Subject: self-driving picking robot for warehouse aisles

We build order-picking systems and sell them to warehouse operators with our own fleet software. We need a mobile robot to go with them. It drives to a rack, takes goods from a picker on a low open deck, lets the picker confirm on a touch screen, and carries the goods to packing. We would take 200 a year.

It must carry 100 kg, centred within 150 mm of the deck's middle, and hold two 600 x 400 mm totes side by side. The load face may be at most 350 mm high. The middle of the screen belongs between 950 and 1,250 mm, and a press of 100 N on the glass must not lift a wheel. Our doorways leave 950 mm. The robot has to turn on the spot in a 1,300 mm aisle, and our goods lifts allow 200 kg including the load.

It should run at 1.5 m/s and work eight hours on a charge. Floors are dry concrete indoors, with 4 per cent ramps and joint edges up to 4 mm; IP20 is enough. People share the aisles, so ISO 3691-4 applies. One person must be able to push a dead robot aside without tools, and to change the battery from outside in ten minutes.

Our charging dock has two sprung brushes that touch the robot's right side, 32 mm apart along its length and 164 mm above the floor. It charges 25.6 V packs at 10 A.

We can pay about 12,000 euros each. You are a sheet-metal and machining shop, and at this volume there is no money for moulds or press tools. Two fitters will do all the assembly.

## Design

## What the ramp, the lift and the aisle ask

I aim at 80 kg empty, so 180 kg laden. With 2 per cent rolling resistance (35 N), a start at 1 m/s² up the ramp needs 180 × (1 + 0.39) + 35 = 285 N. A steady climb needs 106 N.

The lift limit decides the skin. A steel deck and base covers would add about 19 kg and use up the 200 kg, so both are aluminium.

## Where the wheels go

| Option | At the brief's limits | Result |
|---|---|---|
| Driven axle 300 mm behind the middle | Front corners sweep a 1.59 m circle | Too wide for the aisle |
| Axle in the middle, casters fixed at both ends | A 4 mm edge under the front casters lifts the tyres 2 mm | Loses drive |
| Axle in the middle, tyres pressed down by springs | Full braking (388 N) at friction 0.6 needs 647 N on the tyres, leaving about 140 N of the empty weight for four casters | Nose too light |
| Each drive wheel and a rear caster share a rocker | Tyre load grows with payload | Chosen |

Each rocker pivots 145 mm behind the axle. Driving forward, the caster trails to 350 mm, so wheel and caster share the pivot's load 205 to 145, about 7 to 5. A tyre carries an estimated 175 N empty and 370 N laden. A swing of 4 degrees gives the wheel 10 mm.

The pivot lies far back and 95 mm high to hold the nose down. With the load 150 mm behind the middle, the front casters keep about 260 N. Starting uphill with the load's centre 200 mm above the deck takes off 100 × 1.39 × 0.405 / 0.435 = 129 N, and the body adds some 30 N.

## Motors that leave room for the battery

A geared motor about 200 mm long, inboard of the rocker, would end 8 mm from the centreline. The battery needs 100 mm on each side of that line. So I use bought hub motor kits inside 165 mm wheels.

- **Force:** two motors give 2 × 16 / 0.0825 = 388 N peak and 158 N rated, against 285 N and 106 N.
- **Power:** climbing at 1.5 m/s takes 106 × 1.5 = 159 W of 300 W.
- **Structure:** the axle, 20 mm with a 12 mm bore for the leads, sees 58 MPa where the rocker grips it. The worst caster load is about 535 N standing and 690 N in a full stop, against a rating of 75 kg (736 N).

## Deck and screen on one frame

The frame is welded from one size of 25 mm square tube on a 3 mm pan. Four bearers stiffen the 3 mm deck. If two of them carry everything, each sees 490 × 520 / 8 = 32 N·m, or 43 MPa.

The screen stands on an 80 x 40 x 3 mm spine. A 100 N press at the top of the glass bends its foot with 90 N·m, about 10 MPa. A thin shell closes round the spine.

## Pieces and how they are made

With no moulds, every cover is flat or curved one way only, so that it can be cut, rolled and folded.

| Pieces | Material | Process | What it asks of the shape |
|---|---|---|---|
| Frame tubes | S235 | Sawn, welded | Square ends, one section |
| Pan, bridges, cheeks, tray | S235 | Laser, some folded | Straight bends |
| Covers, mast shell | 5052, 2 mm | Laser, rolled, folded | Single curvature |
| Deck; bearers and rims | 5052; 6063 | Laser; sawn or bent; welded | Screw holes through a template |
| Rockers | 6061 | Milled from flat bar | One flat profile |
| Wheel rims and covers | 6061 | Turned | Seats from one chucking |
| Axles, pivot pins | C45 | Turned, ground | Round seats on one axis |
| Spine | 6063 | Sawn box | Bevelled ends |
| Load rail | S235 | Bent rod | Open at the mast |
| Charging contacts; their block | Copper; acetal | Milled | Two set-ups |

Motors, brakes, bearings, casters, battery, drive, computer, scanner, cameras and screen are bought.

## Stopping for people

A safety scanner looks forward through a slot across the nose. Laden, the motors stop the robot in 1.5² / (2 × 388 / 180) = 0.52 m. If they fail, spring brakes of 8 N·m a wheel give 194 N. Down the ramp that is 1.64 m plus reaction time, so at full speed the scanner's field reaches 2.5 m past the bumper.

A contact edge guards the front. Behind, an 85 mm deep foam edge stands 43 mm proud of the rear stop button, and reversing must be held to 0.15 m/s, braked with 8 N·m a wheel. Two stop buttons and both edges open two contactors in series.

Each brake has a release knob on the rear cover that pulls and locks, so a dead robot rolls. Let go on the ramp it would run away, 71 N against 35 N, so both cables must go to one handle that closes the brakes when released. Its place, the way of its cables and its leverage have to be worked out: two brakes need about 2 × 30 = 60 N over 20 mm.

## Power, dock and leads

A 25.6 V, 40 Ah pack holds 1,024 Wh, which gives 9.3 h at an estimated average of 110 W. The electronics take about 66 W, the open brakes 12 W and laden driving 35 × 1.5 = 53 W: 131 W before losses. Two upright contact bars, 105 mm long, allow for height error at the dock. Blocking diodes keep them dead elsewhere.

Wheel leads leave through the hollow axles and are held on the rockers, so they flex through only 4 degrees each way. Splash walls part the wheels from the electronics. Leads to covers have 300 mm spare.

## Building and servicing

The fitters build wheels, electronics plate, spine and covers on the bench. The rockers go into the frame first, then casters, splash walls, scanner, electronics, battery and spine. The skirt, side and rear covers drop onto pins and are screwed from above; the deck goes on last. For a battery change, four screws free the service panel and two thumb screws free the pack, which slides out rearward.

## Check against the brief

| Target | Verdict |
|---|---|
| 100 kg, 150 mm off centre | To be tested, with the load's centre 200 mm above the deck; caster 690 N of 736 N in a full stop; a stop from reversing uses about 108 / 2 + 10 = 64 of the 113 N·m that hold the nose down, where the motors' full 16 N·m a wheel would use up to 108 + 10 = 118 |
| Two totes | Met; 808 mm inside the rail for 800 mm |
| Load face 350 mm | Met; 300 mm, rail top 325 mm |
| Screen 950 to 1,250 mm | Met; 1,082 mm |
| 100 N press | To be tested on a level floor; 106 of an estimated 113 N·m at the top of the glass. Missed nose uphill on the ramp, with about 94 left; to ask the buyer: does anyone pick there? |
| Doorway 950 mm | Met; 844 mm over the contacts |
| Aisle 1,300 mm | Met; 1,146 mm circle |
| 200 kg in the lift | Met; 180 kg, estimated |
| 1.5 m/s, 4 per cent ramp | Met on power; see grip below |
| Eight hours | Not shown; 9.3 h at 110 W with a new pack, and 8 h until it has lost 14 per cent of its capacity, but 1,024 / 131 = 7.8 h if it drives laden throughout. To ask the buyer: what share of a shift does it drive? The pack must follow from that |
| 4 mm edges | Missed from rest with the load forward: 470 N needed, 388 N there. At 0.3 m/s its 8 J exceed the 3.7 J lift, so from rest it must back off 200 mm and run up. In reverse it may run up at only 0.15 m/s, which gives 180 × 0.15² / 2 = 2 J; the motors must add the other 1.7 J, to be tested |
| IP20, ISO 3691-4 | To be tested; for ISO 3691-4 the sides still lack protection in turns, see below |
| Pushing a dead robot | Missed on the ramp, where it runs away if let go; to be tested on a level floor, about 35 N |
| Battery in ten minutes | To be tested |
| Dock | Met; 32 mm pitch, 164 mm high |
| 12,000 euros, no moulds | Not costed; sheet covers, one frame tube size and bought motor kits and casters serve it. The cost, and two fitters' hours for 200 a year, must be worked out before release |

These points stay open:

- **Grip:** with the load forward the tyres carry only about 534 N. A full uphill start then needs friction of 0.53, and full braking would slide them. The start ramp and braking torque must be set to the grip measured, and the scanner's fields to the longer stop.
- **Reversing:** only ultrasonic sensors look behind, and they are not part of the stop circuit. From 0.3 m/s with full braking, the estimated stop after first touch would be 41 mm downhill while the tyres grip, 2 mm short of the stop button. At 0.15 m/s and 8 N·m a wheel, braking takes 1.64 × 0.1² = 0.016 m downhill, 9 mm less, so at least 2 + 9 = 11 mm are left.
- **Turning:** nothing in the stop circuit watches the sides, where the corners sweep at up to 0.6 m/s. ISO 3691-4 needs an answer here: a slower turn or sensors at the sides.
- **Twisted floors:** the frame stands on two casters and two pivots, so its own flex must follow a twist. Whether it does with one front caster on a 4 mm edge has to be calculated.
- **Edges:** the large covers need their cut edges brushed, and the shop has no machine for that. The flat blanks go out for edge rounding, at extra cost.

Still missing from the model that follows: the brake handle, the run-up and the lower reversing limits (it still has 0.3 m/s and full braking). They hold up the release, and so do:

1. Reversing limits, tried with the load at the rear
2. A supplier for the edge rounding
3. Run-up, tried with the load forward, ahead and in reverse
4. Start ramp, braking torque and scanner fields, set to the grip measured
5. Protection at the sides in turns
6. The frame's flex on a twisted floor, calculated
7. The cost and the fitters' hours
8. The buyer's answers on picking on the ramp and on the share of driving, and the pack that follows

design.py (build123d, millimetres) builds the pieces and their assembly, and ends with product, the parts list, where each made piece names the folder of its shop programs. Its other words: bodies: what moves as one, the first standing still; joins: how the copies of a body hold; joints: a tree, each at 0 in the pose drawn; holds_by: the pair that keeps a setting, or hand, or load; stops: copies that meet at the end of a range; couples: gears, screws, belts and cables; rolls: how it runs on the floor; cables: drawn only; order: each copy with the way it comes from, and how far; show: about six seconds of the product at work; along: threaded on before the wire is fixed; prop: only held or worked on; carries: the load of its use; yearly: how many are made in a year; spec: the ratings, loads, sizes and flows of such a product; drives: what moves each axis; tools: tool points with their payload. Part 1 of 4:

FILE: design.py
"""Warehouse picking mobile robot: two hub wheels, each on a rocker with a rear caster, and two front casters under a low deck, with a waisted mast and a touch screen at the front (-y)."""

import math

from build123d import *


# ---- Outline of the base
BASE_W, BASE_L = 840, 900
NOSE = 125  # half of the flat middle of each end
BOW_R, BOW_A, CORNER_R = 620, 25, 45
SKIN, FOLD_R = 2, 3  # cover sheet and its inside bend radius
DEBURR, HAND_OPENING = 0.3, 400  # the break on cut edges that a hand meets; the girth of an opening that a hand goes into
SKIRT_Z, COVER_Z, DECK_Z = 44, 283, 300
SEAM_Y, SEAM = 340, 0.5  # where the end covers meet the side covers, and the gap
SLOT_LOW, SLOT_HIGH, SLOT_Y, SLOT_R = 176, 209, -392, 1800  # scanner slot and its back wall
SLOT_LAND, SLOT_GAP = 4, 1  # weld land behind the wall; gap between the wall and the roof
SCANNER_ROOM, SCANNER_ROOM_Y = 43, -395  # radius and centre of the opening round the scanner
REAR_STAY_W = 200
SIDE_FLANGE, SIDE_SCREW_X, SIDE_SCREW_Y = 26, 404, 318
LUG_W, LUG_L, LUG_HOLE, LUG_GAP, COVER_HOLE = 24, 26, 16, 0.15, 7  # cover lugs
LOW_LUGS, HIGH_LUG = (-295, -70, 70, 295), 355  # along the outline from the middle of an end
LUG_Z, COVER_PIN, COVER_LIFT = 53, (4, 12), 10  # a cover hangs on its upper screws; its lower lugs float on pins in the pan, and lift off them
GROMMET_LIP = 1.5
SONAR_FRONT, SONAR_REAR, SONAR_Z, SONAR_PITCH, SONAR_D, SONAR_HOLE, SONAR_LIP = 147, 150, 104, 26, 14, 17, 0.8
BUMPER_Z, BUMPER_H, BUMPER_T, BUMPER_A = 50, 22, 16, 27
CARRIER_T, CARRIER_H, CARRIER_SCREWS = 4, 16, (-355, -230, -100, 100, 230, 355)
BUMPER_LEAD_X, BUMPER_LEAD_Z, BUMPER_LEAD_D = 25, 53.5, 4.5
REAR_CARRIER_A, REAR_BUMPER_A, REAR_LEAD_X = 23, 24, -135  # the rear safety edge
REAR_BUMPER_Z, REAR_BUMPER_H, REAR_BUMPER_T, REAR_BUMPER_R = 48, 30, 85, 570  # it stands ahead of the stop button, under the service panel and inside the turning circle
CONTACT_Y, CONTACT_Z, CONTACT_PITCH, CONTACT_L, CONTACT_W, CONTACT_PROUD = -53, 164, 32, 105, 14, 4  # charging contacts
CONTACT_T, CONTACT_SCREWS, CONTACT_PLAY, CONTACT_EDGE = 12, 70, 0.4, 1
CONTACT_RIB, RIB_PROUD = (84, 9), 0.2  # a rib of each contact passes through the block, so that screws and terminal bear on copper alone
CONTACT_WASHER, WIDE_WASHER = (9, 4.3, 1), (12, 4.3, 1)  # DIN 6796, pressed flat, over the terminal; ISO 7093 washers keep the contact in its block
TERMINAL_WASHER = (9, 4.3, 0.8)  # of copper, under each ring terminal, so that its sleeve lies free
TERMINAL_D, TERMINAL_HOLE, TERMINAL_T, TERMINAL_NECK, TERMINAL_BARREL, TERMINAL_SLEEVE = 8.5, 4.3, 0.8, 7.8, (4, 4.8), (4.9, 10.5)  # crimp ring M4
BOSS_W, BOSS_H, BOSS_R = 54, 116, 6  # the contact block where it fills the side cover
BLOCK_W, BLOCK_H, BLOCK_T, BLOCK_STUDS = 66, 152, 12, 136  # its flange
DOOR_W, DOOR_H, DOOR_Z, DOOR_LAP, DOOR_SCREWS = 210, 162, 155, (19, 10), (230, 140)  # battery opening in the rear cover
DOOR_STOP, DOOR_SWITCH, DOOR_RESET, DOOR_FAN, DOOR_SPEAKER = (62, 42), (-62, 42), (0, 42), (55, -42), (-55, -42)  # on the service panel
RELEASE_AT, RELEASE_Z, RELEASE_D, RELEASE_CABLE, RELEASE_STROKE = 235, 190, 12, 5, 20  # the brakes' release knobs on the rear cover

# ---- Deck and rail
DECK_T, RIM_T, RIM_H = 3, 6, 13
LENS_A, LENS_Y, LENS_T, STRIP_T, STRIP_H = 16, 297, 5, 3, 10  # a corner light runs from this angle of the bow to this y
RAIL_D, RAIL_Z, RAIL_INSET = 8, 321, 12
POST_W, POST_FIRST, POST_PITCH, POST_COUNT = 25, -268, 121, 6
POST_HOLE = 4.8  # ISO 273 coarse, for the welded rail
FRONT_POSTS, REAR_POSTS = (-325, -160, 160, 325), (-325, -105, 105, 325)
BEARER, BEARER_WALL, BEARER_R, BEARER_L, BEARER_YS = 20, 2, 2.5, 630, (-320, -107, 107, 320)
SLEEVE_D, SLEEVE_WALL = 10, 2  # keeps a deck screw from crushing its bearer
CARTON_AT, LOWER_CARTON, UPPER_CARTON, CARTON_HANDLE = (-250, -325), (264, 160, 143), (286, 140, 130), (65, 30, 14)  # the handle's radius, rise and width

# ---- Mast, in its own frame: y is the depth behind its face, z the height above the deck
LEAN, LEAN_R = 3, 200
MAST_W, MAST_D, MAST_LOW = 248, 56, -12
HIP, WAIST_R, WAIST_A, BLEND_R, BLEND_FLAT = 180, 900, 13.5, 40, 4
NECK, CHIN_L, CHIN_A, FACE_L, FACE_A, CROWN_Y, NAPE = 630, 32, 38, 245, 13.5, 90, 665
UPRIGHT_Z, WINDOW_L, UPRIGHT_W, LEVEL_W, WINDOW_PLAY = 431, 148, 22, 19, 0.2
SCREEN_AT, SCREEN_W, SCREEN_H, GLASS_T, PICTURE = 132, 244, 156, 2.5, (217, 125)
SCREEN_CASE, SCREEN_DEEP, GASKET_T, GASKET_FREE = (226, 138), 13, 2, 3  # the gasket as fitted and as cut
VESA, HEAD_PLATE_H, HEAD_FLANGE = 75, 100, 15  # VESA 75 pattern on the screen's back
ANTENNA_X, ANTENNA_Y, ANTENNA_L = 96, 72, 188
SIDE_BUTTON_Z, HEAD_BUTTONS = 348, ((19, 687), (10, 661))
STOP_AT = 40  # the stop button above the nape
MAST_LUG_LOW, MAST_LUG_HIGH, SPINE_SCREWS = 60, 170, (90, 560)
SPINE_W, SPINE_D, SPINE_WALL, SPINE_R = 80, 40, 3, 4
BRACE_Z, BRACE_H, BRACE_T, BRACE_SCREWS, KEY_HOLE = 555, 70, 4, 48, 12  # ties the mast's shell to the spine
FOOT, FOOT_Y, FOOT_BOLTS, DOWEL_D, DOWEL_L, DOWEL_FIT, DOWEL_PLAY = (160, 90, 10), -399, (124, 56), 6, 16, 0.02, 0.2
SEAT_W, SEAT_L, SEAT_T, SEAT_FROM, SEAT_SCREWS = 130, 58, 3, 10, 110  # the head camera's seat
HEAD_CAMERA, HEAD_CAMERA_GAP = (144, 20, 30), 3.5
MAST_CAMERA, MAST_CAMERA_SCREWS = (20, 130, 10), 142

# ---- Frame
PAN_T, PAN_INSET, TUBE, TUBE_WALL, TUBE_R, VENT = 3, 6, 25, 2, 3, 3.5
CASTER_X, CASTER_Y, CASTER_WELL, REAR_WELL, REAR_POST_X = 260, 320, 140, 150, 345
BRIDGE_T, BRIDGE_SPAN, BRIDGE_W = 4, 150, 90
CROSS_L, TIE_Y, TRAY_BEARER_YS, TRAY_BEARER_L = 780, 178, (10, 405), 180
WELL_X, WELL_W, WELL_L = 274, 148, 176  # openings for the drive wheels
PLATE_T, CORNER_T, CORNER_FROM = 8, 4, (325, 300)
MAST_PLATE_W, MAST_POST_X, MAST_POST_Y = 180, 75, -350
WALL_X, WALL_T, WALL_L, WALL_TOP, WALL_STEP, WALL_FOOT = 176.5, 1.5, 876, 222, (66, 52), 20  # splash walls between the wheels and the electronics
WALL_SCREWS, WALL_PLAY, WALL_HOLE, WALL_HOLE_Y, WALL_BORE = (-365, 0, 365), 4, 25, 95, 19
SCANNER_Y, SCANNER_Z, SCANNER_BODY, SCANNER_H, SCANNER_SCREWS = -402, 130, (60, 60, 42), 86, (44, 24)  # below its head
SCANNER_PLATE_T, SCANNER_STUDS, LEVELLER_L = 4, ((-44, -22), (44, -22), (0, 52)), 100

# ---- Suspension: each rocker stands on a drive wheel and a rear caster, and shares what the frame puts on its pivot between them, 7 to 5.
# A tyre carries about 175 N empty and 370 N laden, over a fifth of the whole weight either way.
EDGE = 0.5  # lead-in chamfers
TRACK, WHEEL_D, TYRE_W, PIVOT, PIVOT_Z, SWING = 600, 165, 50, 145, 95, 4  # the pivot lies behind and above the axle
ROCKER_X, ROCKER_T, ROCKER_BOSS, ROCKER_TOP, ROCKER_LOW = 223, 30, 16, 28, -7.5
ROCKER_WAIST, ROCKER_R, ROCKER_BLEND, ROCKER_STEP, TAIL_H = 60, 5, 20, 30, 20
PIN_D, PIN_PLAY, PIN_END, CLIP_GROOVE, CLIP_SLOT, CLIP_T = 16, 0.03, 2.5, 15.2, 1.1, 1  # grooves to DIN 471
BUSH_OD, BUSH_L, BUSH_FLANGE, BUSH_T, CHEEK_PLAY = 18, 12, 24, 1, 0.5
CAP_L, CAP_W, CAP_T, CAP_SCREWS, CAP_THREAD, CAP_DRILL, AXLE_FLAT = 52, 25, 12, 36, 15, 19, 8.5  # the cap's screws are tightened to 8 N m
CASTER_PAD = (92, 72, 5)  # backs a rear caster under the rocker's tail
BUFFER_D, BUFFER_H, BUFFER_STUD, BUFFER_YS, MOUNT_H = 20, 25, 12, (-102, 228), 20  # buffers under nose and tail; the electronics plate's mounts

# ---- Hub wheel: z runs outward along the axle from the middle of the tyre
RIM_OD, RIM_BORE, RIM_STEP, HUB_PCD, HUB_SCREWS = 145, 124, 120, 135, 6
COVER_OD, COVER_T, COVER_SPIGOT, SPIGOT_PLAY = 149, 5, 3, 0.08  # the covers overlap the tyre and keep it on the rim; the middle of H7/f7
BEARING_D, BEARING_OD, BEARING_W, BEARING_RING, BEARING_Z = 20, 42, 12, 27, 23  # 6004
RING_SEAT, JOURNAL = BEARING_OD - 0.02, BEARING_D + 0.01  # the middles of N7 and k6
SLIP_SEAT = BEARING_OD + 0.03  # the blind cover slides on its bearing, and retaining compound sets under the wave washer's load
SHANK = BEARING_D - 0.04  # the inner bearing slides along this to its journal; the seal runs on it
WAVE_T, CAP_BOSS, CAP_END, RELIEF_D, RELIEF = 1, 52, 42, 36, 1.5  # blind end of the outer cover
SEAL_OD, SEAL_W, DRIVE_BOSS, DRIVE_END, DRIVE_FLATS, DRIVE_FLATS_L = 35, 7, 48, 46, 44, 9  # the boss that turns the brake disc
STATOR_OD, STATOR_ID, STACK, AIR_GAP, MAGNET_L = 110, 76, 28, 0.5, 30
AXLE_SEAT, AXLE_COLLAR, STATOR_HUB, AXLE_END, AXLE_BORE = 25, (29, 14, 19), (38, -6), -94, 12
LEAD_SLOT, LEAD_SLOT_Z, BORE_END = (16, 13), -14, -5  # where the motor's two leads leave the axle's bore
KEY_B, KEY_L, KEY_Z, KEY_DEEP = 6, 14, 5, 3.5  # DIN 6885
ENCODER_OD, ENCODER_ID, ENCODER_T, STATOR_WEB, READER_SCREWS, READER_LEAD = 70, 56, 3, 8, 16, (-28, 0)
BRAKE_OD, BRAKE_DISC, BRAKE_PCD = 108, 86, 90
LEVER_R, LEVER_Z, LEVER_SWING, ANCHOR_X, OUTLET_Y = 74, -56, 15, 45, 42  # its release lever, the anchors for the release cable, and its lead's outlet

# ---- Casters
CASTER_D, CASTER_W, CASTER_H, CASTER_TRAIL = 75, 25, 100, 30
CASTER_PLATE, CASTER_HOLES, CASTER_T = (77, 67), (61.5, 51.5), 2.5
CASTER_HUB, CASTER_AXLE, CASTER_RACE, CASTER_RACE_H = 32, 8, 50, 9

# ---- Battery and electrics
BATTERY, BATTERY_Y, TRAY_T, TRAY_WALL, TRAY_PLAY = (200, 265, 150), 118, 2, 25, 1.5
TRAY_END, TRAY_LIP, TRAY_RAMP, TRAY_FLARE, LEAD_IN = 446, 140, 14, 22, 15  # the tray runs to the sill, and ends in a ramp and flared walls of this angle
STOP_W, STOP_L, STOP_H, STOP_SCREWS, STOP_SLOT, STRAP_Y, STRAP_W, STRAP_FOOT = 90, 142, 22, 44, 10, 220, 30, 8
PAD_L, PAD_T, PAD_BEVEL = 60, 4, 3  # soft foam in the strap, squeezed to 3.5
SHELF_T, SHELF_W, SHELF_FRONT, SHELF_REAR, SHELF_BAY, SHELF_BAY_Y, MOUNT_X = 3, 344, -298, 195, 222, -30, 158  # the electronics plate
COMPUTER, COMPUTER_AT = (140, 100, 52), (86, -245)
DRIVE, DRIVE_AT = (130, 97, 32), (92, -88)
SAFETY, SAFETY_AT = (52, 84, 64), (-12, -90)
CONTACTOR, CONTACTORS_AT = (46, 46, 52), ((141, 20), (141, 105))
CONVERTER, CONVERTERS_AT = (50, 60, 24), ((-141, 20, 0), (-141, 115, 0), (-95, -167, 90))  # 12 V, 5 V and 24 V: x, y and turn
PRECHARGE, PRECHARGE_AT, DUMP, DUMP_AT = (16, 28, 14), (140, 154, 90), (28, 66, 26), (135, 255, 0)  # precharge resistor on the plate, brake resistor on the pan
BOND_AT = (-128, 178), (-128, 290)  # the earth lead's screws in the plate and in the pan
IMU, IMU_AT, EAR, EAR_T = (36, 36, 18), (0, -60), 10, 2  # EAR: the units' mounting flanges
BOARD, BOARD_R, BOARD_T, BOARD_HOLES, STANDOFF_L = (120, 84), 3, 1.6, (110, 74), 10
POWER_BOARD_AT, CONTROL_BOARD_AT = (-102, -88), (-88, -246)
POWER_PLUGS = {"battery": (-48, 22), "drive": (48, 22), "charge": (-48, -22), "pack": (-54, 0), "12 V": (-12, -33), "5 V": (2, -33), "24 V": (16, -33), "logic": (29, -33), "fan": (42, -33)}
CONTROL_PLUGS = {"sonar 1": (38, -34), "sonar 2": (22, -34), "sonar 3": (38, 34), "sonar 4": (22, 34), "light 1": (-22, -34), "light 2": (-38, -34), "buttons": (2, -34),
                 "supply": (-52, 0), "speaker": (-38, 34), "inertial": (2, 34), "computer": (-18, 34), "bus": (52, -9), "battery": (52, 9)}
POLE_PITCH, MAIN_FUSE, FUSE_PEG = 7.2, (0, 30), 2.4  # XT60 plugs; the drive's fuse holder and its locating hole
FAN, FAN_T, FAN_HOLES, GUARD_T, SPEAKER_D = 60, 25, 50, 1.6, 50
SADDLE, SADDLE_WALL, SADDLE_W, SPINE_SADDLES = 40, 2, 8, (310, 440)  # wire saddles
LOOM_Z, LOOM_SADDLES, SMALL_SADDLE, ROCKER_SADDLE = 200, (30, 180, 330), 28, (62, 6)  # on the splash walls, and on each rocker
BAY_X, COVER_SADDLE_Y = 212, -140  # where charge and light leads run outside a splash wall; the saddle on the right side cover
MOTOR_LEAD_D, ENCODER_LEAD_D, SIGNAL_LEAD_D = 6, 4.5, 3  # three cores of 1.5 mm2; twelve of 0.08 mm2 in a screen
AXLE_LEADS = ((MOTOR_LEAD_D, -2.5), (ENCODER_LEAD_D, 3.25))  # side by side in the axle

# ---- Standard parts: thread -> sizes
CLEAR = {3: 3.4, 4: 4.5, 5: 5.5, 6: 6.6, 8: 9}
CAP_HEAD = {3: 5.5, 4: 7, 6: 10, 8: 13}  # ISO 4762
BUTTON_HEAD = {3: (5.7, 1.65), 4: (7.6, 2.2), 5: (9.5, 2.75), 8: (14, 4.4)}  # ISO 7380
NUT = {4: (7, 3.2), 5: (8, 4.7), 6: (10, 5.2), 8: (13, 6.8)}  # across flats, height
HEX_HEAD = {6: 4}  # ISO 4017
CLINCH = {4: (5.4, 7.9), 5: (6.4, 8.7)}  # shank, body
STANDOFF_D, RIVET_HOLE = 4.2, 7
RIVET_HEAD_D, RIVET_HEAD, FLAT_HEAD_D, FLAT_HEAD = 7.9, 0.6, 10, 1  # M5 rivet nuts: reduced heads in the frame, flat heads under the mast's back
STOP_D, STOP_HOLE, LEGEND_T = 22, 22.3, 1  # IEC 60947-5-1 panel hole
BIG_BUTTON, SMALL_BUTTON = (22, 25, 30), (12, 14, 18)  # barrel, head, depth


def sin(a):
    return math.sin(math.radians(a))


def cos(a):
    return math.cos(math.radians(a))


# ---- Sizes that follow
LINK = (BASE_W / 2 - CORNER_R - NOSE - (BOW_R - CORNER_R) * sin(BOW_A)) / cos(BOW_A)  # the short flat between bow and corner
SIDE = BASE_L / 2 - BOW_R + (BOW_R - CORNER_R) * cos(BOW_A) - LINK * sin(BOW_A)  # half of the straight side
BOW, CORNER = (BOW_A, BOW_R), (90 - BOW_A, CORNER_R)
END = [CORNER, LINK, BOW, 2 * NOSE, BOW, LINK, CORNER]
PAN_Z = SKIRT_Z + SKIN + PAN_T
FRAME_Z = COVER_Z - SKIN - CORNER_T
UNDER_RAIL = FRAME_Z - TUBE
TIE_Z = PAN_Z + TUBE
UNDER_DECK = DECK_Z - DECK_T
AXLE_Z = WHEEL_D / 2
POST_H = RAIL_Z - RAIL_D / 2 - DECK_Z
SLEEVE_L = BEARER - BEARER_WALL - RIVET_HEAD
CHEEK_AT = ROCKER_T / 2 + BUSH_T + CHEEK_PLAY + PLATE_T / 2
PIN_GRIP = CHEEK_AT + PLATE_T / 2 + 0.3  # from the pin's middle to a groove
PIN_HALF = PIN_GRIP + CLIP_SLOT + PIN_END
REAR_CASTER_X = ROCKER_X + CASTER_HOLES[0] / 2  # its inner screws go into the middle of the rocker
TAIL_LOW = CASTER_H + CASTER_PAD[2] - AXLE_Z
NOSE_LOW, ARM_LOW = (PAN_Z + BUFFER_H + round(abs(y - PIVOT) * sin(SWING), 1) - AXLE_Z for y in BUFFER_YS)  # at the end of its swing the rocker lies on the middle of a buffer
BRAKE_BACK = ROCKER_X + ROCKER_T / 2 - TRACK / 2
CAP_Z = ROCKER_X - TRACK / 2
BEARING_END = BEARING_Z + BEARING_W
SHELF_Z = TIE_Z + RIVET_HEAD + MOUNT_H + SHELF_T
BOARD_Z = SHELF_Z - SHELF_T + STANDOFF_L
BATTERY_Z = TIE_Z + TRAY_T
BATTERY_FRONT, BATTERY_REAR = BATTERY_Y - BATTERY[1] / 2, BATTERY_Y + BATTERY[1] / 2
TRAY_W = BATTERY[0] + 2 * (TRAY_PLAY + TRAY_T)
CONTACT_BACK = CONTACT_PROUD + SKIN + BLOCK_T + RIB_PROUD  # from a contact's face to the back of its rib
STRAP_H = TRAY_T + BATTERY[2] + (TRAY_W - BATTERY[0]) / 2  # the same gap over the pack as beside it
WAIST = [(WAIST_A, BLEND_R), BLEND_FLAT, (-2 * WAIST_A, WAIST_R), BLEND_FLAT, (WAIST_A, BLEND_R)]
WAIST_Z = HIP + (BLEND_R + WAIST_R) * sin(WAIST_A) + BLEND_FLAT * cos(WAIST_A)
WAIST_X = MAST_W / 2 - (BLEND_R + WAIST_R) * (1 - cos(WAIST_A)) - BLEND_FLAT * sin(WAIST_A)
CHIN_TIP = (-CHIN_L * sin(CHIN_A), NECK + CHIN_L * cos(CHIN_A))
BROW = (CHIN_TIP[0] + FACE_L * sin(FACE_A), CHIN_TIP[1] + FACE_L * cos(FACE_A))
NAPE_A = math.degrees(math.atan2(CROWN_Y - MAST_D, BROW[1] - NAPE))
MAST_FRONT = [((DECK_Z - COVER_Z) * sin(LEAN), (COVER_Z - DECK_Z) * cos(LEAN)), (0, 0), (0, NECK), CHIN_TIP, BROW, (CROWN_Y, BROW[1])]
SPINE_Y = MAST_D - SKIN - FLAT_HEAD - SPINE_D / 2

# ---- Places
SIDES = (1, -1)  # the robot's left and right
CORNERS = [(sx, sy) for sy in (-1, 1) for sx in SIDES]
FLIP, TURN, OVER = Rot(180, 0, 0), Rot(0, 0, 180), Rot(0, 180, 0)
UP = Rot(0, -90, 0)  # stands a tube on end
LOW, HIGH = (Align.CENTER, Align.CENTER, Align.MIN), (Align.CENTER, Align.CENTER, Align.MAX)


def grid(dx, dy, at=(0, 0)):
    """The corners of a rectangle of holes; two holes if one pitch is 0."""
    return [(at[0] + x, at[1] + y) for x in sorted({-dx / 2, dx / 2}) for y in sorted({-dy / 2, dy / 2})]


def on_end(along, inset, z):
    """A place on the front, so far along the outline from its middle: y points inward."""
    side, angle = math.copysign(1, along), math.degrees(max(abs(along) - NOSE, 0) / BOW_R)
    x = min(abs(along), NOSE) + (BOW_R - inset) * sin(angle)
    return Location((side * x, BOW_R - BASE_L / 2 - (BOW_R - inset) * cos(angle), z), (0, 0, side * angle))


def facing(y, z, lean):
    """A face that looks forward and leans back: its y runs up the face, its z points out."""
    return Location((0, y, z), (90 - lean, 0, 0))


OUT = facing(0, 0, 0)
MAST = Location((0, -BASE_L / 2, DECK_Z), (-LEAN, 0, 0))
UPRIGHT = facing(0, UPRIGHT_Z, 0)
CHIN = facing(0, NECK, -CHIN_A) * Pos(0, CHIN_L / 2 - 0.5)
SCREEN = facing(*CHIN_TIP, FACE_A) * Pos(0, SCREEN_AT)
BACK = facing(MAST_D, 0, 0) * OVER
HEAD_BACK = facing(MAST_D, NAPE, NAPE_A) * OVER
SEAT = CHIN * Location((0, -HEAD_CAMERA[1] / 2, 0), (-90, 0, 0))  # under the head camera: y runs back from the chin
SPINE = Pos(0, SPINE_Y)
BUTTON_TILT = math.degrees(math.asin((WAIST_Z - SIDE_BUTTON_Z) / WAIST_R))
SIDE_BUTTON = Location((-WAIST_X - WAIST_R * (1 - cos(BUTTON_TILT)), MAST_D / 2, SIDE_BUTTON_Z), (0, BUTTON_TILT - 90, 0))
HEAD_BUTTON = [Location((-MAST_W / 2, y, z), (0, -90, 0)) for y, z in HEAD_BUTTONS]
ANTENNAS = [Pos(s * ANTENNA_X, ANTENNA_Y, BROW[1]) for s in SIDES]
BACK_LUGS = [face * Location((s * (x - SKIN - LUG_GAP), z, -2 * SKIN), (0, 0, s * 90))
             for face, x, z in ((BACK, MAST_W / 2, MAST_LUG_LOW), (BACK, WAIST_X, WAIST_Z), (HEAD_BACK, MAST_W / 2, MAST_LUG_HIGH)) for s in SIDES]
BACK_SCREWS = [lug * Pos(0, LUG_HOLE, 2 * SKIN) for lug in BACK_LUGS]
SPINE_BOLTS = [BACK * Pos(0, z) for z in SPINE_SCREWS]
BRACE = facing(SPINE_Y - SPINE_D / 2, BRACE_Z, 0)
BRACE_BOLTS = [BRACE * Pos(*at, -SPINE_WALL) * FLIP for at in grid(BRACE_SCREWS, 0)]
MAST_CAMERA_AT = facing(SPINE_Y - SPINE_D / 2, UPRIGHT_Z, 0)
SKIRT_LUGS = [on_end(s, SKIN + LUG_GAP, LUG_Z) for s in LOW_LUGS]
SIDE_LUGS = [Location((s * (BASE_W / 2 - SKIN - LUG_GAP), y, LUG_Z), (0, 0, s * 90)) for s in SIDES for y in (-SIDE_SCREW_Y, 0, SIDE_SCREW_Y)]
PINNED = [lug * Pos(0, LUG_HOLE) for lug in SKIRT_LUGS + [TURN * lug for lug in SKIRT_LUGS] + SIDE_LUGS]
TOP_LUGS = [on_end(s * HIGH_LUG, SKIN + LUG_GAP, COVER_Z - SKIN) for s in SIDES]
SKIRT_STAYS = [Pos(s * CASTER_X, -CASTER_Y - TUBE / 2, SLOT_LOW - 2 * SKIN) * TURN for s in SIDES]
SONARS = [turn * on_end(s * along, 0, SONAR_Z) * OUT for turn, along in ((Pos(), SONAR_FRONT), (TURN, SONAR_REAR)) for s in SIDES]
EYES = [sonar * Pos(*at) for sonar in SONARS for at in grid(SONAR_PITCH, 0)]
CARRIER_BOLTS = [on_end(s, SKIN, BUMPER_Z) * OUT * FLIP for s in CARRIER_SCREWS]
BUMPER_LEAD, REAR_LEAD = (on_end(x, 0, BUMPER_LEAD_Z) * OUT for x in (BUMPER_LEAD_X, REAR_LEAD_X))
RELEASES = [TURN * on_end(-s * RELEASE_AT, 0, RELEASE_Z) * OUT for s in SIDES]
CONTACTS = Plane((-BASE_W / 2, CONTACT_Y, CONTACT_Z), (0, -1, 0), (-1, 0, 0)).location
DOOR = Plane((0, BASE_L / 2 + SKIN, DOOR_Z), (-1, 0, 0), (0, 1, 0)).location
RAIL_POSTS = ([on_end(s, RAIL_INSET, DECK_Z) for s in FRONT_POSTS] + [TURN * on_end(s, RAIL_INSET, DECK_Z) for s in REAR_POSTS]
              + [Location((s * (BASE_W / 2 - RAIL_INSET), POST_FIRST + k * POST_PITCH, DECK_Z), (0, 0, 90)) for s in SIDES for k in range(POST_COUNT)])
DECK_SCREWS = [(s * CASTER_X, y) for y in BEARER_YS for s in SIDES]
HUBS = [Plane((s * TRACK / 2, 0, AXLE_Z), (0, s, 0), (s, 0, 0)).location for s in SIDES]
ROCKERS = [Plane((s * ROCKER_X, 0, AXLE_Z), (0, 1, 0), (1, 0, 0)).location for s in SIDES]
PIVOTS = [rocker * Pos(PIVOT, PIVOT_Z - AXLE_Z) for rocker in ROCKERS]
HUB_BOLTS = [(HUB_PCD / 2 * cos(360 * k / HUB_SCREWS), HUB_PCD / 2 * sin(360 * k / HUB_SCREWS)) for k in range(HUB_SCREWS)]
JACKING = grid(0, HUB_PCD)  # M4 in the outer cover, to push it off the rim
READER = Pos(0, (ENCODER_OD + ENCODER_ID) / 4 - 1.5, STATOR_WEB / 2)
CASTERS = [Pos(s * x, y, CASTER_H) for x, y in ((CASTER_X, -CASTER_Y), (REAR_CASTER_X, CASTER_Y)) for s in SIDES]
BUFFERS = [(s * ROCKER_X, y) for y in BUFFER_YS for s in SIDES]
WALLS = [Pos(), TURN]
WALL_BOLTS = [(s * (WALL_X - WALL_FOOT + 7), y) for s in SIDES for y in WALL_SCREWS]
MOUNTS = [(sx * MOUNT_X, sy * TIE_Y) for sx, sy in CORNERS]
STOPS = [MAST * HEAD_BACK * Pos(0, STOP_AT), DOOR * Pos(*DOOR_STOP)]


def stand(x, y, turn=0, z=SHELF_Z):
    """A unit's place on the electronics plate."""
    return Location((x, y, z), (0, 0, turn))


def ears(size, at=(0, 0)):
    """Screws through a unit's two flanges: four at the ends of a wide unit, two on a narrow one."""
    holes = grid(size[0] + EAR, size[1] - 3 * EAR) if size[0] > size[1] else grid(0, size[1] + EAR)
    return [tuple((stand(*at) * Pos(*hole)).position)[:2] for hole in holes]


SHELF_UNITS = [(COMPUTER, COMPUTER_AT), (DRIVE, DRIVE_AT), (SAFETY, SAFETY_AT), *((CONTACTOR, at) for at in CONTACTORS_AT), *((CONVERTER, at) for at in CONVERTERS_AT), (PRECHARGE, PRECHARGE_AT)]
UNIT_SCREWS = [p for size, at in SHELF_UNITS for p in ears(size, at)]
PAN_SCREWS = ears(IMU, IMU_AT) + ears(DUMP, DUMP_AT)
BOARD_SCREWS = grid(*BOARD_HOLES, POWER_BOARD_AT) + grid(*BOARD_HOLES, CONTROL_BOARD_AT)
STOP_BOLTS = grid(STOP_SCREWS, 0, (0, BATTERY_REAR + STOP_L - 14))


# ---- Sketches that several pieces share
def course(start, heading, moves, left=0):
    """A line that is fed and bent: a number goes straight on, (angle, radius) turns to the left. It is drawn so far to the left."""
    def way(angle):
        return Vector(cos(angle), sin(angle))

    at = Vector(*start) + way(heading + 90) * left
    with BuildLine() as line:
        for move in moves:
            if isinstance(move, tuple):
                angle, radius = move[0], math.copysign(move[1], move[0]) - left
                centre = at + way(heading + 90) * radius
                to = centre + way(heading - 90 + angle) * radius
                ThreePointArc(at, centre + way(heading - 90 + angle / 2) * radius, to)
                heading += angle
            else:
                to = at + way(heading) * move
                Line(at, to)
            at = to
    return line.edges(), Vector(*start) + way(heading + 90 - sum(m[0] for m in moves if isinstance(m, tuple))) * left, at


def ribbon(start, heading, moves, near, far):
    """The band between two lines that run beside a course."""
    (one, a, b), (other, c, d) = course(start, heading, moves, near), course(start, heading, moves, far)
    with BuildSketch() as band:
        with BuildLine():
            add(one + other)
            Line(a, c)
            Line(b, d)
        make_face()
    return band.sketch


def folded(points, t, radii, grow=0):
    """The section of a sheet with one face on these points and its metal to their left (t > 0) or right; radii are inside the bends."""
    legs = [Vector(*b) - Vector(*a) for a, b in zip(points, points[1:])]
    headings = [math.degrees(math.atan2(v.Y, v.X)) for v in legs]
    turns = [(b - a + 180) % 360 - 180 for a, b in zip(headings, headings[1:])]
    bends = [(turn, r + abs(t) * (turn * t > 0)) for turn, r in zip(turns, radii)]
    backs = [0, *(r * math.tan(math.radians(abs(turn)) / 2) for turn, r in bends), 0]
    flats = [leg.length - a - b for leg, a, b in zip(legs, backs, backs[1:])]
    return ribbon(points[0], headings[0], [m for pair in zip(flats, bends) for m in pair] + flats[-1:], -math.copysign(grow, t), t)


def plan(inset):
    """The base's outline from above."""
    with BuildSketch() as outline:
        with BuildLine():
            add(course((-BASE_W / 2, -SIDE), -90, 2 * [*END, 2 * SIDE], inset)[0])
        make_face()
    return outline.sketch


def end_wall():
    """An end cover from above, from seam to seam."""
    return ribbon((-BASE_W / 2, -SEAM_Y), -90, [SIDE - SEAM_Y, *END, SIDE - SEAM_Y], 0, SKIN)


def bow_point(angle):
    """The point of the outline at this angle of the left front bow."""
    return NOSE + BOW_R * sin(angle), BOW_R - BASE_L / 2 - BOW_R * cos(angle)


def nose_band(angle, near, far):
    """A band along the front, to this angle of each bow."""
    x, y = bow_point(angle)
    return ribbon((-x, y), -angle, [(angle, BOW_R), 2 * NOSE, (angle, BOW_R)], near, far)


def waist_band(near, far):
    """The mast's left flank from the front."""
    return ribbon((MAST_W / 2, -HIP), 90, [2 * HIP, *WAIST, 2 * HIP], near, far)


def mast_outline(inset=0):
    """The waisted mast from the front."""
    flank, low, high = course((MAST_W / 2, -HIP), 90, [2 * HIP, *WAIST, 2 * HIP], inset)
    with BuildSketch() as outline:
        with BuildLine():
            add(flank)
            Line(low, (0, low.Y))
            Line(high, (0, high.Y))
            mirror(about=Plane.YZ)
        make_face()
    return outline.sketch


def mast_front_section(grow=0):
    return folded(MAST_FRONT, -SKIN, (LEAN_R, FOLD_R, FOLD_R, FOLD_R), grow)


def mast_back_section(short, grow=0):
    top = (CROWN_Y - short * sin(NAPE_A), BROW[1] - short * cos(NAPE_A))
    return folded([(MAST_D, MAST_LOW), (MAST_D, NAPE), top], SKIN, (FOLD_R,), grow)


def tube_section(w=TUBE, h=TUBE, wall=TUBE_WALL, r=TUBE_R):
    with BuildSketch() as section:
        RectangleRounded(w, h, r)
        RectangleRounded(w - 2 * wall, h - 2 * wall, r - wall, mode=Mode.SUBTRACT)
    return section.sketch


def turned(*steps):
    """Half the section of a round piece through these (diameter, z) corners, for revolving about z."""
    with BuildSketch(Plane.XZ) as section:
        with BuildLine():
            Polyline(*[(d / 2, z) for d, z in steps], close=True)
        make_face()
    return section.sketch


def cut_edges(sheet, at, girth):
    """The outline, and the openings over this girth, of that side of a sheet which holds this point, through all its bends."""
    faces = sheet.faces()
    side, rim = [faces.sort_by_distance(at)[0]], []
    for face in side:
        for edge, beyond in [(edge, other) for edge in face.edges() for other in faces if other != face and edge in other.edges()]:
            if face.normal_at(edge @ 0.5).get_angle(beyond.normal_at(edge @ 0.5)) > 45:
                rim.append(edge)
            elif beyond not in side:
                side.append(beyond)
    loops = [loop for loop in Wire.combine(rim) if loop.length > girth]
    return [edge for edge in rim if any(loop.distance_to(edge @ 0.5) < 0.01 for loop in loops)]


def deburred(sheet, size, *sides, girth=HAND_OPENING):
    """A sheet with its cut edges broken on the sides that hold these points; size 0 leaves it as the laser cuts it."""
    # The brush rounds the edges of the flat blank; they are drawn as chamfers
    with BuildPart() as piece:
        add(sheet)
        if size:
            chamfer([edge for at in sides for edge in cut_edges(piece.part, at, girth)], size)
    return piece.part


# ---- Frame
def make_pan(deburr=DEBURR):
    with BuildPart() as pan:
        extrude(plan(PAN_INSET), PAN_T, dir=(0, 0, -1))
        with BuildSketch():
            with Locations(*grid(2 * WELL_X, 0)):
                RectangleRounded(WELL_W, WELL_L, 15)
            for places, d in ((grid(2 * CASTER_X, 0, (0, -CASTER_Y)), CASTER_WELL), (grid(2 * REAR_CASTER_X, 0, (0, CASTER_Y)), REAR_WELL), (BUFFERS, CLEAR[5]),
                              ([tuple(lug.position)[:2] for lug in PINNED], COVER_PIN[0]), ([(x, SCANNER_Y + y) for x, y in SCANNER_STUDS], CLEAR[6]),
                              ([*PAN_SCREWS, BOND_AT[1]], CLINCH[4][0]), (WALL_BOLTS, CLINCH[5][0])):
                with Locations(*places):
                    Circle(d / 2)
        extrude(amount=-PAN_T, mode=Mode.SUBTRACT)
    return deburred(pan.part, deburr, (0, 0, 0), (0, 0, -PAN_T))


def frame_tube(length, rivets=(), vent=True):
    """A length of the frame's tube along x, with holes for rivet nuts on top and a vent for welding in its side."""
    with BuildPart() as tube:
        extrude(Plane.YZ * tube_section(), length / 2, both=True)
        for x in rivets:
            with Locations((x, 0, TUBE / 2)):
                Hole(RIVET_HOLE / 2, TUBE / 2)
        if vent:
            with Locations(Pos(0, -TUBE / 2) * OUT):
                Hole(VENT / 2, TUBE / 2)
    return tube.part


def make_cross_rail():
    return frame_tube(CROSS_L, (-CASTER_X, CASTER_X), vent=False)


def make_long_rail():
    return frame_tube(2 * CASTER_Y - TUBE, BEARER_YS[1:3], vent=False)


def make_floor_tie():
    return frame_tube(2 * CASTER_X - TUBE, (-MOUNT_X, MOUNT_X), vent=False)


def make_tray_bearer():
    return frame_tube(TRAY_BEARER_L, vent=False)


def make_middle_post():
    return frame_tube(UNDER_RAIL - PAN_Z)


def make_caster_post():
    return frame_tube(UNDER_RAIL - CASTER_H - BRIDGE_T)


def make_mast_post():
    return frame_tube(UNDER_RAIL - PLATE_T - PAN_Z)


def make_caster_bridge():
    x, foot = BRIDGE_SPAN / 2 + BRIDGE_T, PAN_Z - CASTER_H
    with BuildPart() as bridge:
        extrude(Plane.XZ * folded([(x, foot), (x, BRIDGE_T), (-x, BRIDGE_T), (-x, foot)], BRIDGE_T, 2 * [1.25 * BRIDGE_T]), BRIDGE_W / 2, both=True)
        with Locations(*grid(*CASTER_HOLES)):
            Hole(CLEAR[8] / 2)
    return bridge.part


def make_pivot_cheek():
    with BuildPart() as cheek:
        with BuildSketch() as outline:
            with Locations((-ROCKER_BOSS, PAN_Z - PIVOT_Z)):
                Rectangle(ROCKER_BOSS + TIE_Y - TUBE / 2 - PIVOT, PIVOT_Z - PAN_Z + ROCKER_BOSS, align=Align.MIN)
            fillet(outline.vertices().group_by(Axis.Y)[-1], ROCKER_BOSS - 1)
        extrude(amount=PLATE_T / 2, both=True)
        Hole(PIN_D / 2)
        with Locations(OUT * FLIP):
            Cylinder(4 / 2, ROCKER_BOSS, align=LOW, mode=Mode.SUBTRACT)  # M4 for the set screw that holds the pin
    return cheek.part


def make_splash_wall():
    """Its notches stand over the floor ties; its ends step down under the scanner slot."""
    notch = TUBE + 2 * WALL_PLAY
    with BuildPart() as wall:
        extrude(Plane.XZ * folded([(WALL_X - WALL_FOOT, PAN_Z), (WALL_X, PAN_Z), (WALL_X, WALL_TOP)], WALL_T, (SKIN,)), WALL_L / 2, both=True)
        with BuildSketch(Plane.YZ):
            with Locations(*grid(2 * TIE_Y, 0, (0, PAN_Z))):
                RectangleRounded(notch, 2 * (TUBE + WALL_PLAY), 3)
            with Locations(*grid(WALL_L, 0, (0, WALL_TOP))):
                RectangleRounded(2 * WALL_STEP[0], 2 * WALL_STEP[1], 6)
            with Locations(*grid(2 * WALL_HOLE_Y, 0, (0, LOOM_Z))):
                Circle(WALL_HOLE / 2)
        extrude(amount=WALL_X, mode=Mode.SUBTRACT)
        with Locations(*[(x, y, PAN_Z + WALL_T) for x, y in WALL_BOLTS if x > 0]):
            Hole(CLEAR[5] / 2, WALL_T)
    return wall.part


def make_corner_plate():
    with BuildPart() as plate:
        with BuildSketch():
            add(plan(PAN_INSET))
            with Locations((CORNER_FROM[0], -CORNER_FROM[1])):
                Rectangle(BASE_W, BASE_L, align=(Align.MIN, Align.MAX), mode=Mode.INTERSECT)
            with Locations((SIDE_SCREW_X, -SIDE_SCREW_Y), tuple((TOP_LUGS[0] * Pos(0, LUG_HOLE)).position)[:2]):
                Circle(CLINCH[5][0] / 2, mode=Mode.SUBTRACT)
        extrude(amount=CORNER_T / 2, both=True)
    return plate.part


def make_mast_plate():
    with BuildPart() as plate:
        with BuildSketch() as outline:
            with Locations((0, -FOOT[1] / 2)):
                Rectangle(MAST_PLATE_W, FOOT[1] / 2 - FOOT_Y - CASTER_Y + TUBE / 2, align=(Align.CENTER, Align.MIN))
            fillet(outline.vertices(), 6)
        extrude(amount=-PLATE_T)
        with Locations(*grid(*FOOT_BOLTS)):
            Hole(8 / 2)  # M8
        with Locations(*grid(FOOT_BOLTS[0], 0)):
            Hole((DOWEL_D - DOWEL_FIT) / 2)
    return plate.part


def make_battery_tray():
    x, lip, front = TRAY_W / 2, BATTERY_FRONT - TRAY_T, BATTERY_FRONT + 2.5 * FOLD_R
    ramp, flare = TRAY_END - TRAY_RAMP, TRAY_END - 6 - TRAY_FLARE
    rear, low = flare - 4 * TRAY_T, 3 * TRAY_T + 1  # where floor and walls part
    with BuildPart() as tray:
        extrude(Plane.XZ.offset(-front) * folded([(-x, TRAY_WALL), (-x, 0), (x, 0), (x, TRAY_WALL)], TRAY_T, (TRAY_PLAY + 0.1, TRAY_PLAY + 0.1)), rear - front, dir=(0, 1, 0))
        extrude(Plane.YZ * folded([(lip, TRAY_WALL), (lip, 0), (front, 0)], TRAY_T, (FOLD_R,)), TRAY_LIP / 2, both=True)
        extrude(Plane.YZ * folded([(rear, 0), (ramp, 0), (ramp + TRAY_RAMP * cos(LEAD_IN), -TRAY_RAMP * sin(LEAD_IN))], TRAY_T, (FOLD_R,)), x - low, both=True)
        for s in SIDES:
            wing = folded([(s * x, rear), (s * x, flare), (s * (x + TRAY_FLARE * sin(LEAD_IN)), flare + TRAY_FLARE * cos(LEAD_IN))], s * TRAY_T, (FOLD_R,))
            extrude(Plane.XY.offset(low) * wing, TRAY_WALL - low, dir=(0, 0, 1))
        with Locations(*STOP_BOLTS):
            Hole(CLINCH[5][0] / 2)
    return tray.part


def make_battery_stop():
    """A channel that reaches from the pack to just inside the opening, where two thumb screws hold it."""
    x, front = STOP_W / 2, BATTERY_REAR + 2.5 * FOLD_R
    with BuildPart() as stop:
        extrude(Plane.XZ.offset(-front) * folded([(-x, STOP_H), (-x, 0), (x, 0), (x, STOP_H)], TRAY_T, (FOLD_R, FOLD_R)), BATTERY_REAR + STOP_L - front, dir=(0, 1, 0))
        extrude(Plane.YZ * folded([(BATTERY_REAR, STOP_H), (BATTERY_REAR, 0), (front, 0)], TRAY_T, (FOLD_R,)), x - 4 * TRAY_T, both=True)
        with BuildSketch():
            with Locations(*STOP_BOLTS):
                SlotOverall(STOP_SLOT, CLEAR[5], rotation=90)  # it is pushed up to the pack before it is tightened
        extrude(amount=TRAY_T, mode=Mode.SUBTRACT)
    return stop.part


def make_battery_strap():
    """A hoop over the tray: the pack slides out under it."""
    x = TRAY_W / 2
    with BuildPart() as strap:
        extrude(Plane.XZ * folded([(-x, STRAP_FOOT), (-x, STRAP_H), (x, STRAP_H), (x, STRAP_FOOT)], TRAY_T, (FOLD_R, FOLD_R)), STRAP_W / 2, both=True)
    return strap.part


def make_electronics_plate():
    with BuildPart() as plate:
        with BuildSketch() as outline:
            with Locations((0, SHELF_FRONT)):
                Rectangle(SHELF_W, SHELF_REAR - SHELF_FRONT, align=(Align.CENTER, Align.MIN))
            with Locations((0, SHELF_BAY_Y)):
                Rectangle(SHELF_BAY, BASE_L, align=(Align.CENTER, Align.MIN), mode=Mode.SUBTRACT)
            fillet(outline.vertices(), 6)
            for places, d in ((MOUNTS, CLEAR[5]), ([*UNIT_SCREWS, BOND_AT[0]], CLINCH[4][0]), (BOARD_SCREWS, STANDOFF_D)):
                with Locations(*places):
                    Circle(d / 2, mode=Mode.SUBTRACT)
        extrude(amount=-SHELF_T)
    return plate.part


def make_scanner_plate():
    with BuildPart() as plate:
        with BuildSketch() as outline:
            (x, front), rear = SCANNER_STUDS[1], SCANNER_STUDS[2][1]
            Polygon((-x - 11, front - 11), (x + 11, front - 11), (x + 11, 12), (11, rear + 11), (-11, rear + 11), (-x - 11, 12), align=None)
            fillet(outline.vertices(), 6)
            for places, d in ((SCANNER_STUDS, CLEAR[6]), (grid(*SCANNER_SCREWS), CLEAR[4])):
                with Locations(*places):
                    Circle(d / 2, mode=Mode.SUBTRACT)
        extrude(amount=-SCANNER_PLATE_T)
    return plate.part


# ---- Suspension
NOSE_END = BUFFER_YS[0] - BUFFER_D / 2 - ROCKER_R
TAIL_FROM, TAIL_END = CASTER_Y - CASTER_PAD[1] / 2 - ROCKER_R, CASTER_Y + CASTER_PAD[1] / 2 + ROCKER_R
ROCKER_CORNERS = [(NOSE_END, NOSE_LOW, ROCKER_R), (-ROCKER_WAIST - ROCKER_STEP + ROCKER_R, NOSE_LOW, ROCKER_BLEND), (-ROCKER_WAIST, ROCKER_LOW, ROCKER_BLEND),
                  (PIVOT, ROCKER_LOW, ROCKER_BLEND), (PIVOT + ROCKER_BOSS, ARM_LOW, ROCKER_BLEND),
                  (TAIL_FROM - ROCKER_STEP, ARM_LOW, ROCKER_BLEND), (TAIL_FROM - ROCKER_R, TAIL_LOW, 2 * ROCKER_R), (TAIL_END, TAIL_LOW, ROCKER_R), (TAIL_END, TAIL_LOW + TAIL_H, ROCKER_R),
                  (TAIL_FROM - ROCKER_BLEND, TAIL_LOW + TAIL_H, ROCKER_BLEND), (TAIL_FROM - ROCKER_BLEND - ROCKER_STEP, ROCKER_TOP, ROCKER_BLEND), (NOSE_END, ROCKER_TOP, ROCKER_R)]
TAIL_SCREWS = [y for _, y in grid(0, CASTER_HOLES[1], (0, CASTER_Y))]


def make_rocker():
    with BuildPart() as rocker:
        with BuildSketch() as outline:
            Polygon(*[c[:2] for c in ROCKER_CORNERS], align=None)
            for x, y, r in ROCKER_CORNERS:
                fillet(outline.vertices().sort_by_distance((x, y))[0], r)
            with Locations((0, -BEARING_D / 2)):
                SlotCenterToCenter(BEARING_D, BEARING_D, rotation=90, mode=Mode.SUBTRACT)  # the axle's seat, with play to drop it in
        extrude(amount=ROCKER_T / 2, both=True)
        with Locations((PIVOT, PIVOT_Z - AXLE_Z)):
            Hole(BUSH_OD / 2)
        chamfer(rocker.edges().filter_by(GeomType.CIRCLE).filter_by(lambda e: abs(e.radius - BUSH_OD / 2) < 0.01), EDGE)
        with Locations(*grid(BRAKE_PCD, 0)):
            Hole(CLEAR[6] / 2)
        with Locations(*[Pos(x, ROCKER_LOW) * OUT for x, _ in grid(CAP_SCREWS, 0)]):
            Hole(6 / 2, CAP_THREAD)  # M6 for the cap
            Hole(5 / 2, CAP_DRILL)
        with Locations(*[Pos(x, TAIL_LOW) * OUT for x in TAIL_SCREWS]):
            Hole(8 / 2, TAIL_H)  # M8 for the caster
    return rocker.part


def make_axle_cap():
    with BuildPart() as cap:
        Box(CAP_L, CAP_W, CAP_T, align=LOW)
        with Locations(*grid(CAP_SCREWS, 0)):
            Hole(CLEAR[6] / 2)
    return cap.part


def make_pivot_pin():
    with BuildPart() as pin:
        Cylinder((PIN_D - PIN_PLAY) / 2, 2 * PIN_HALF)
        chamfer(pin.edges().filter_by(GeomType.CIRCLE), 2 * EDGE)
        for s in SIDES:
            revolve(turned((CLIP_GROOVE, s * PIN_GRIP), (PIN_D, s * PIN_GRIP), (PIN_D, s * (PIN_GRIP + CLIP_SLOT)), (CLIP_GROOVE, s * (PIN_GRIP + CLIP_SLOT))), Axis.Z, mode=Mode.SUBTRACT)
    return pin.part


def make_caster_pad():
    with BuildPart() as pad:
        with BuildSketch():
            RectangleRounded(*CASTER_PAD[:2], 6)
            with Locations(*grid(*CASTER_HOLES)):
                Circle(CLEAR[8] / 2, mode=Mode.SUBTRACT)
        extrude(amount=CASTER_PAD[2])
    return pad.part


# ---- Hub wheel; each list runs from the end that is cut first
HALF = TYRE_W / 2
STATOR_SEAT = AXLE_SEAT + 0.03  # a light press
AXLE_INNER = [(BEARING_D - 4 * EDGE, AXLE_END), (SHANK, AXLE_END + 4 * EDGE), (SHANK, -BEARING_END), (JOURNAL, -BEARING_END), (JOURNAL, -BEARING_Z), (AXLE_SEAT - 2 * EDGE, -BEARING_Z),
              (STATOR_SEAT, EDGE - BEARING_Z), (STATOR_SEAT, AXLE_COLLAR[1]), (AXLE_COLLAR[0], AXLE_COLLAR[1]), (AXLE_COLLAR[0], AXLE_COLLAR[2])]

AXLE_OUTER = [(BEARING_D - 2 * EDGE, BEARING_END), (JOURNAL, BEARING_END - EDGE), (JOURNAL, BEARING_Z), (AXLE_SEAT, BEARING_Z), (AXLE_SEAT, AXLE_COLLAR[2])]
RIM_OUTSIDE = [(RIM_OD - 2 * EDGE, -HALF), (RIM_OD, EDGE - HALF), (RIM_OD, HALF - EDGE), (RIM_OD - 2 * EDGE, HALF)]
RIM_INSIDE = [(RIM_BORE + 2 * EDGE, -HALF), (RIM_BORE, EDGE - HALF), (RIM_BORE, MAGNET_L / 2), (RIM_STEP, MAGNET_L / 2), (RIM_STEP, HALF - EDGE), (RIM_STEP + 2 * EDGE, HALF)]


def cover_steps(bore):
    """An end cover's spigot and flange, on the side that faces the motor."""
    d, z = bore - SPIGOT_PLAY, HALF - COVER_SPIGOT
    return [(d - 2 * EDGE, z), (d, z + EDGE), (d, HALF), (COVER_OD, HALF)]


COVER_RIM = [(COVER_OD - 2 * EDGE, HALF + COVER_T), (COVER_OD, HALF + COVER_T - EDGE)]  # a hand meets this edge, so it is broken
OUTER_FACE = [(ENCODER_ID - 0.1, HALF - COVER_SPIGOT - 2), (ENCODER_ID - 0.1, HALF - COVER_SPIGOT), *cover_steps(RIM_STEP)]
OUTER_BORE = [(BEARING_OD + 2 * EDGE, OUTER_FACE[0][1]), (SLIP_SEAT, OUTER_FACE[0][1] + EDGE), (SLIP_SEAT, BEARING_END + WAVE_T), (RELIEF_D, BEARING_END + WAVE_T), (RELIEF_D, BEARING_END + WAVE_T + RELIEF)]
OUTER_BACK = [(CAP_BOSS - 4, CAP_END), (CAP_BOSS, CAP_END - 2), (CAP_BOSS, HALF + COVER_T), *COVER_RIM]
INNER_FACE = cover_steps(RIM_BORE)
INNER_BORE = [(BEARING_OD + 2 * EDGE, INNER_FACE[0][1]), (RING_SEAT, INNER_FACE[0][1] + EDGE), (RING_SEAT, BEARING_END), (SEAL_OD, BEARING_END), (SEAL_OD, DRIVE_END - EDGE), (SEAL_OD + 2 * EDGE, DRIVE_END)]
INNER_BACK = [(DRIVE_BOSS - 2 * EDGE, DRIVE_END), (DRIVE_BOSS, DRIVE_END - EDGE), (DRIVE_BOSS, HALF + COVER_T), *COVER_RIM]
RIM_THREAD, RIM_DRILL = 13, 16  # depths of the rim's M4 holes


def make_axle():
    with BuildPart() as axle:
        revolve(turned((0, AXLE_END), *AXLE_INNER, *AXLE_OUTER[::-1], (0, BEARING_END)), Axis.Z)
        with Locations((0, 0, AXLE_END)):
            Cylinder(AXLE_BORE / 2, BORE_END - AXLE_END, align=LOW, mode=Mode.SUBTRACT)
        with BuildSketch(Plane.XZ.offset(AXLE_FLAT)):  # the flat that the cap bears on
            with Locations((0, CAP_Z + CAP_W / 2 + EDGE)):
                Rectangle(BEARING_D, 2 * CAP_W, align=(Align.CENTER, Align.MAX))
        extrude(amount=BEARING_D, mode=Mode.SUBTRACT)
        for z, (length, width), floor in ((KEY_Z, (KEY_L, KEY_B), AXLE_SEAT / 2 - KEY_DEEP), (LEAD_SLOT_Z, LEAD_SLOT, 0)):
            with BuildSketch(Plane.XZ.offset(floor)):
                with Locations((0, z)):
                    SlotOverall(length, width, rotation=90)
            extrude(amount=AXLE_SEAT, mode=Mode.SUBTRACT)
    return axle.part


def make_wheel_rim():
    with BuildPart() as rim:
        revolve(turned(*RIM_OUTSIDE, *RIM_INSIDE[::-1]), Axis.Z)
        with Locations(*[face * Pos(*at, HALF) for face in (Pos(), FLIP) for at in HUB_BOLTS]):
            Hole(4 / 2, RIM_THREAD)  # M4
            Hole(3.3 / 2, RIM_DRILL)
    return rim.part


def make_outer_wheel_cover():
    with BuildPart() as cover:
        revolve(turned(*OUTER_FACE, *OUTER_BACK[::-1], (0, CAP_END), (0, OUTER_BORE[-1][1]), *OUTER_BORE[::-1]), Axis.Z)
        with Locations(*HUB_BOLTS):
            Hole(CLEAR[4] / 2)
        with Locations(*JACKING):
            Hole(4 / 2)
    return cover.part


def make_inner_wheel_cover():
    with BuildPart() as cover:
        revolve(turned(*INNER_FACE, *INNER_BACK[::-1], *INNER_BORE[::-1]), Axis.Z)
        with Locations(*HUB_BOLTS):
            Hole(CLEAR[4] / 2)
        with Locations(*[(0, s * (DRIVE_FLATS + DRIVE_BOSS) / 2, DRIVE_END) for s in SIDES]):  # flats that carry the brake disc round
            Box(DRIVE_BOSS, DRIVE_BOSS, DRIVE_FLATS_L, align=HIGH, mode=Mode.SUBTRACT)
    return cover.part


# ---- Covers
def make_front_panel(deburr=DEBURR):
    """The band above the slot, the mast's face, chin, screen face and crown in one sheet."""
    with BuildPart() as panel:
        extrude(MAST * (Plane.YZ * mast_front_section()), MAST_W, both=True)
        extrude(MAST * (Plane.XZ * mast_outline()), 2 * CROWN_Y, both=True, mode=Mode.INTERSECT)
        extrude(Plane.XY.offset(SLOT_HIGH) * end_wall(), COVER_Z - SLOT_HIGH, dir=(0, 0, 1))
        with BuildSketch(MAST * UPRIGHT):
            SlotOverall(WINDOW_L, UPRIGHT_W, rotation=90)
        extrude(amount=-SKIN, mode=Mode.SUBTRACT)
        with BuildSketch(MAST * CHIN):
            SlotOverall(WINDOW_L, LEVEL_W)
        extrude(amount=-SKIN, mode=Mode.SUBTRACT)
        with BuildSketch(MAST * SCREEN):
            RectangleRounded(SCREEN_CASE[0] + 2, SCREEN_CASE[1] + 2, 4)
        extrude(amount=-SKIN, mode=Mode.SUBTRACT)
        with Locations(*[MAST * antenna for antenna in ANTENNAS]):
            Hole(8.2 / 2, SKIN)
    band = (SLOT_HIGH + COVER_Z) / 2
    return deburred(panel.part, deburr, (0, -BASE_L / 2, band), (0, SKIN - BASE_L / 2, band))


def make_left_mast_side():
    with BuildPart() as side:
        with BuildSketch(Plane.YZ):
            Polygon((0, MAST_LOW), (MAST_D, MAST_LOW), (MAST_D, NAPE), *MAST_FRONT[:1:-1], align=None)
            add(mast_front_section(SKIN), mode=Mode.SUBTRACT)
            add(mast_back_section(-SKIN, SKIN), mode=Mode.SUBTRACT)
        extrude(amount=MAST_W)
        extrude(Plane.XZ * waist_band(0, SKIN), 2 * CROWN_Y, both=True, mode=Mode.INTERSECT)
    return side.part


def make_right_mast_side():
    with BuildPart() as side:
        add(mirror(make_left_mast_side(), Plane.YZ, mode=Mode.PRIVATE))
        for places, (barrel, _, _) in (([SIDE_BUTTON], BIG_BUTTON), (HEAD_BUTTON, SMALL_BUTTON)):
            with Locations(*places):
                Cylinder(barrel / 2 + 0.1, 4 * SKIN, mode=Mode.SUBTRACT)
    return side.part


def make_mast_back(deburr=DEBURR):
    with BuildPart() as back:
        extrude(Plane.YZ * mast_back_section(SKIN + 1), MAST_W, both=True)
        extrude(Plane.XZ * mast_outline(), 2 * CROWN_Y, both=True, mode=Mode.INTERSECT)
        for places, d in ((BACK_SCREWS, CLEAR[6]), (SPINE_BOLTS, CLEAR[5]), ([HEAD_BACK * Pos(0, STOP_AT)], STOP_HOLE)):
            with Locations(*places):
                Hole(d / 2, SKIN)
    return deburred(back.part, deburr, (0, MAST_D, HIP), (0, MAST_D - SKIN, HIP))


def make_head_plate():
    """A channel, stiff enough to draw the screen onto its gasket."""
    y = HEAD_PLATE_H / 2
    with BuildPart() as plate:
        extrude(Plane.YZ * folded([(-y, -HEAD_FLANGE), (-y, 0), (y, 0), (y, -HEAD_FLANGE)], -SKIN, (SKIN, SKIN)), MAST_W / 2 - SKIN, both=True)
        with Locations(*grid(VESA, VESA)):
            Hole(CLEAR[5] / 2)
    return plate.part


def make_mast_brace():
    """Welded between the mast's sides, and screwed to the spine's face."""
    with BuildPart() as brace:
        with BuildSketch():
            Rectangle(MAST_W, BRACE_H)
            with Locations((0, -BRACE_Z)):
                add(mast_outline(SKIN + LUG_GAP), mode=Mode.INTERSECT)
            with Locations(*grid(BRACE_SCREWS, 0)):
                Circle(CLINCH[5][0] / 2, mode=Mode.SUBTRACT)
        extrude(amount=BRACE_T)
    return brace.part


def lug(hole):
    with BuildPart() as tab:
        with BuildSketch() as outline:
            Rectangle(LUG_W, LUG_L, align=(Align.CENTER, Align.MIN))
            fillet(outline.vertices().group_by(Axis.Y)[-1], 6)
        extrude(amount=SKIN)
        with Locations((0, LUG_HOLE)):
            Hole(hole / 2)
    return tab.part


def make_cover_lug():
    return lug(COVER_HOLE)


def make_mast_lug():
    return lug(CLINCH[5][0])


def make_skirt_stay():
    return lug(CLINCH[5][0])


def make_rear_stay():
    """Leads a push on the rear cover into the frame's cross rail."""
    with BuildPart() as stay:
        with BuildSketch() as outline:
            Rectangle(REAR_STAY_W, BASE_L / 2 - SKIN - CASTER_Y - TUBE / 2 - SEAM, align=(Align.CENTER, Align.MAX))
            fillet(outline.vertices().group_by(Axis.Y)[0], 6)
        extrude(amount=SKIN)
    return stay.part
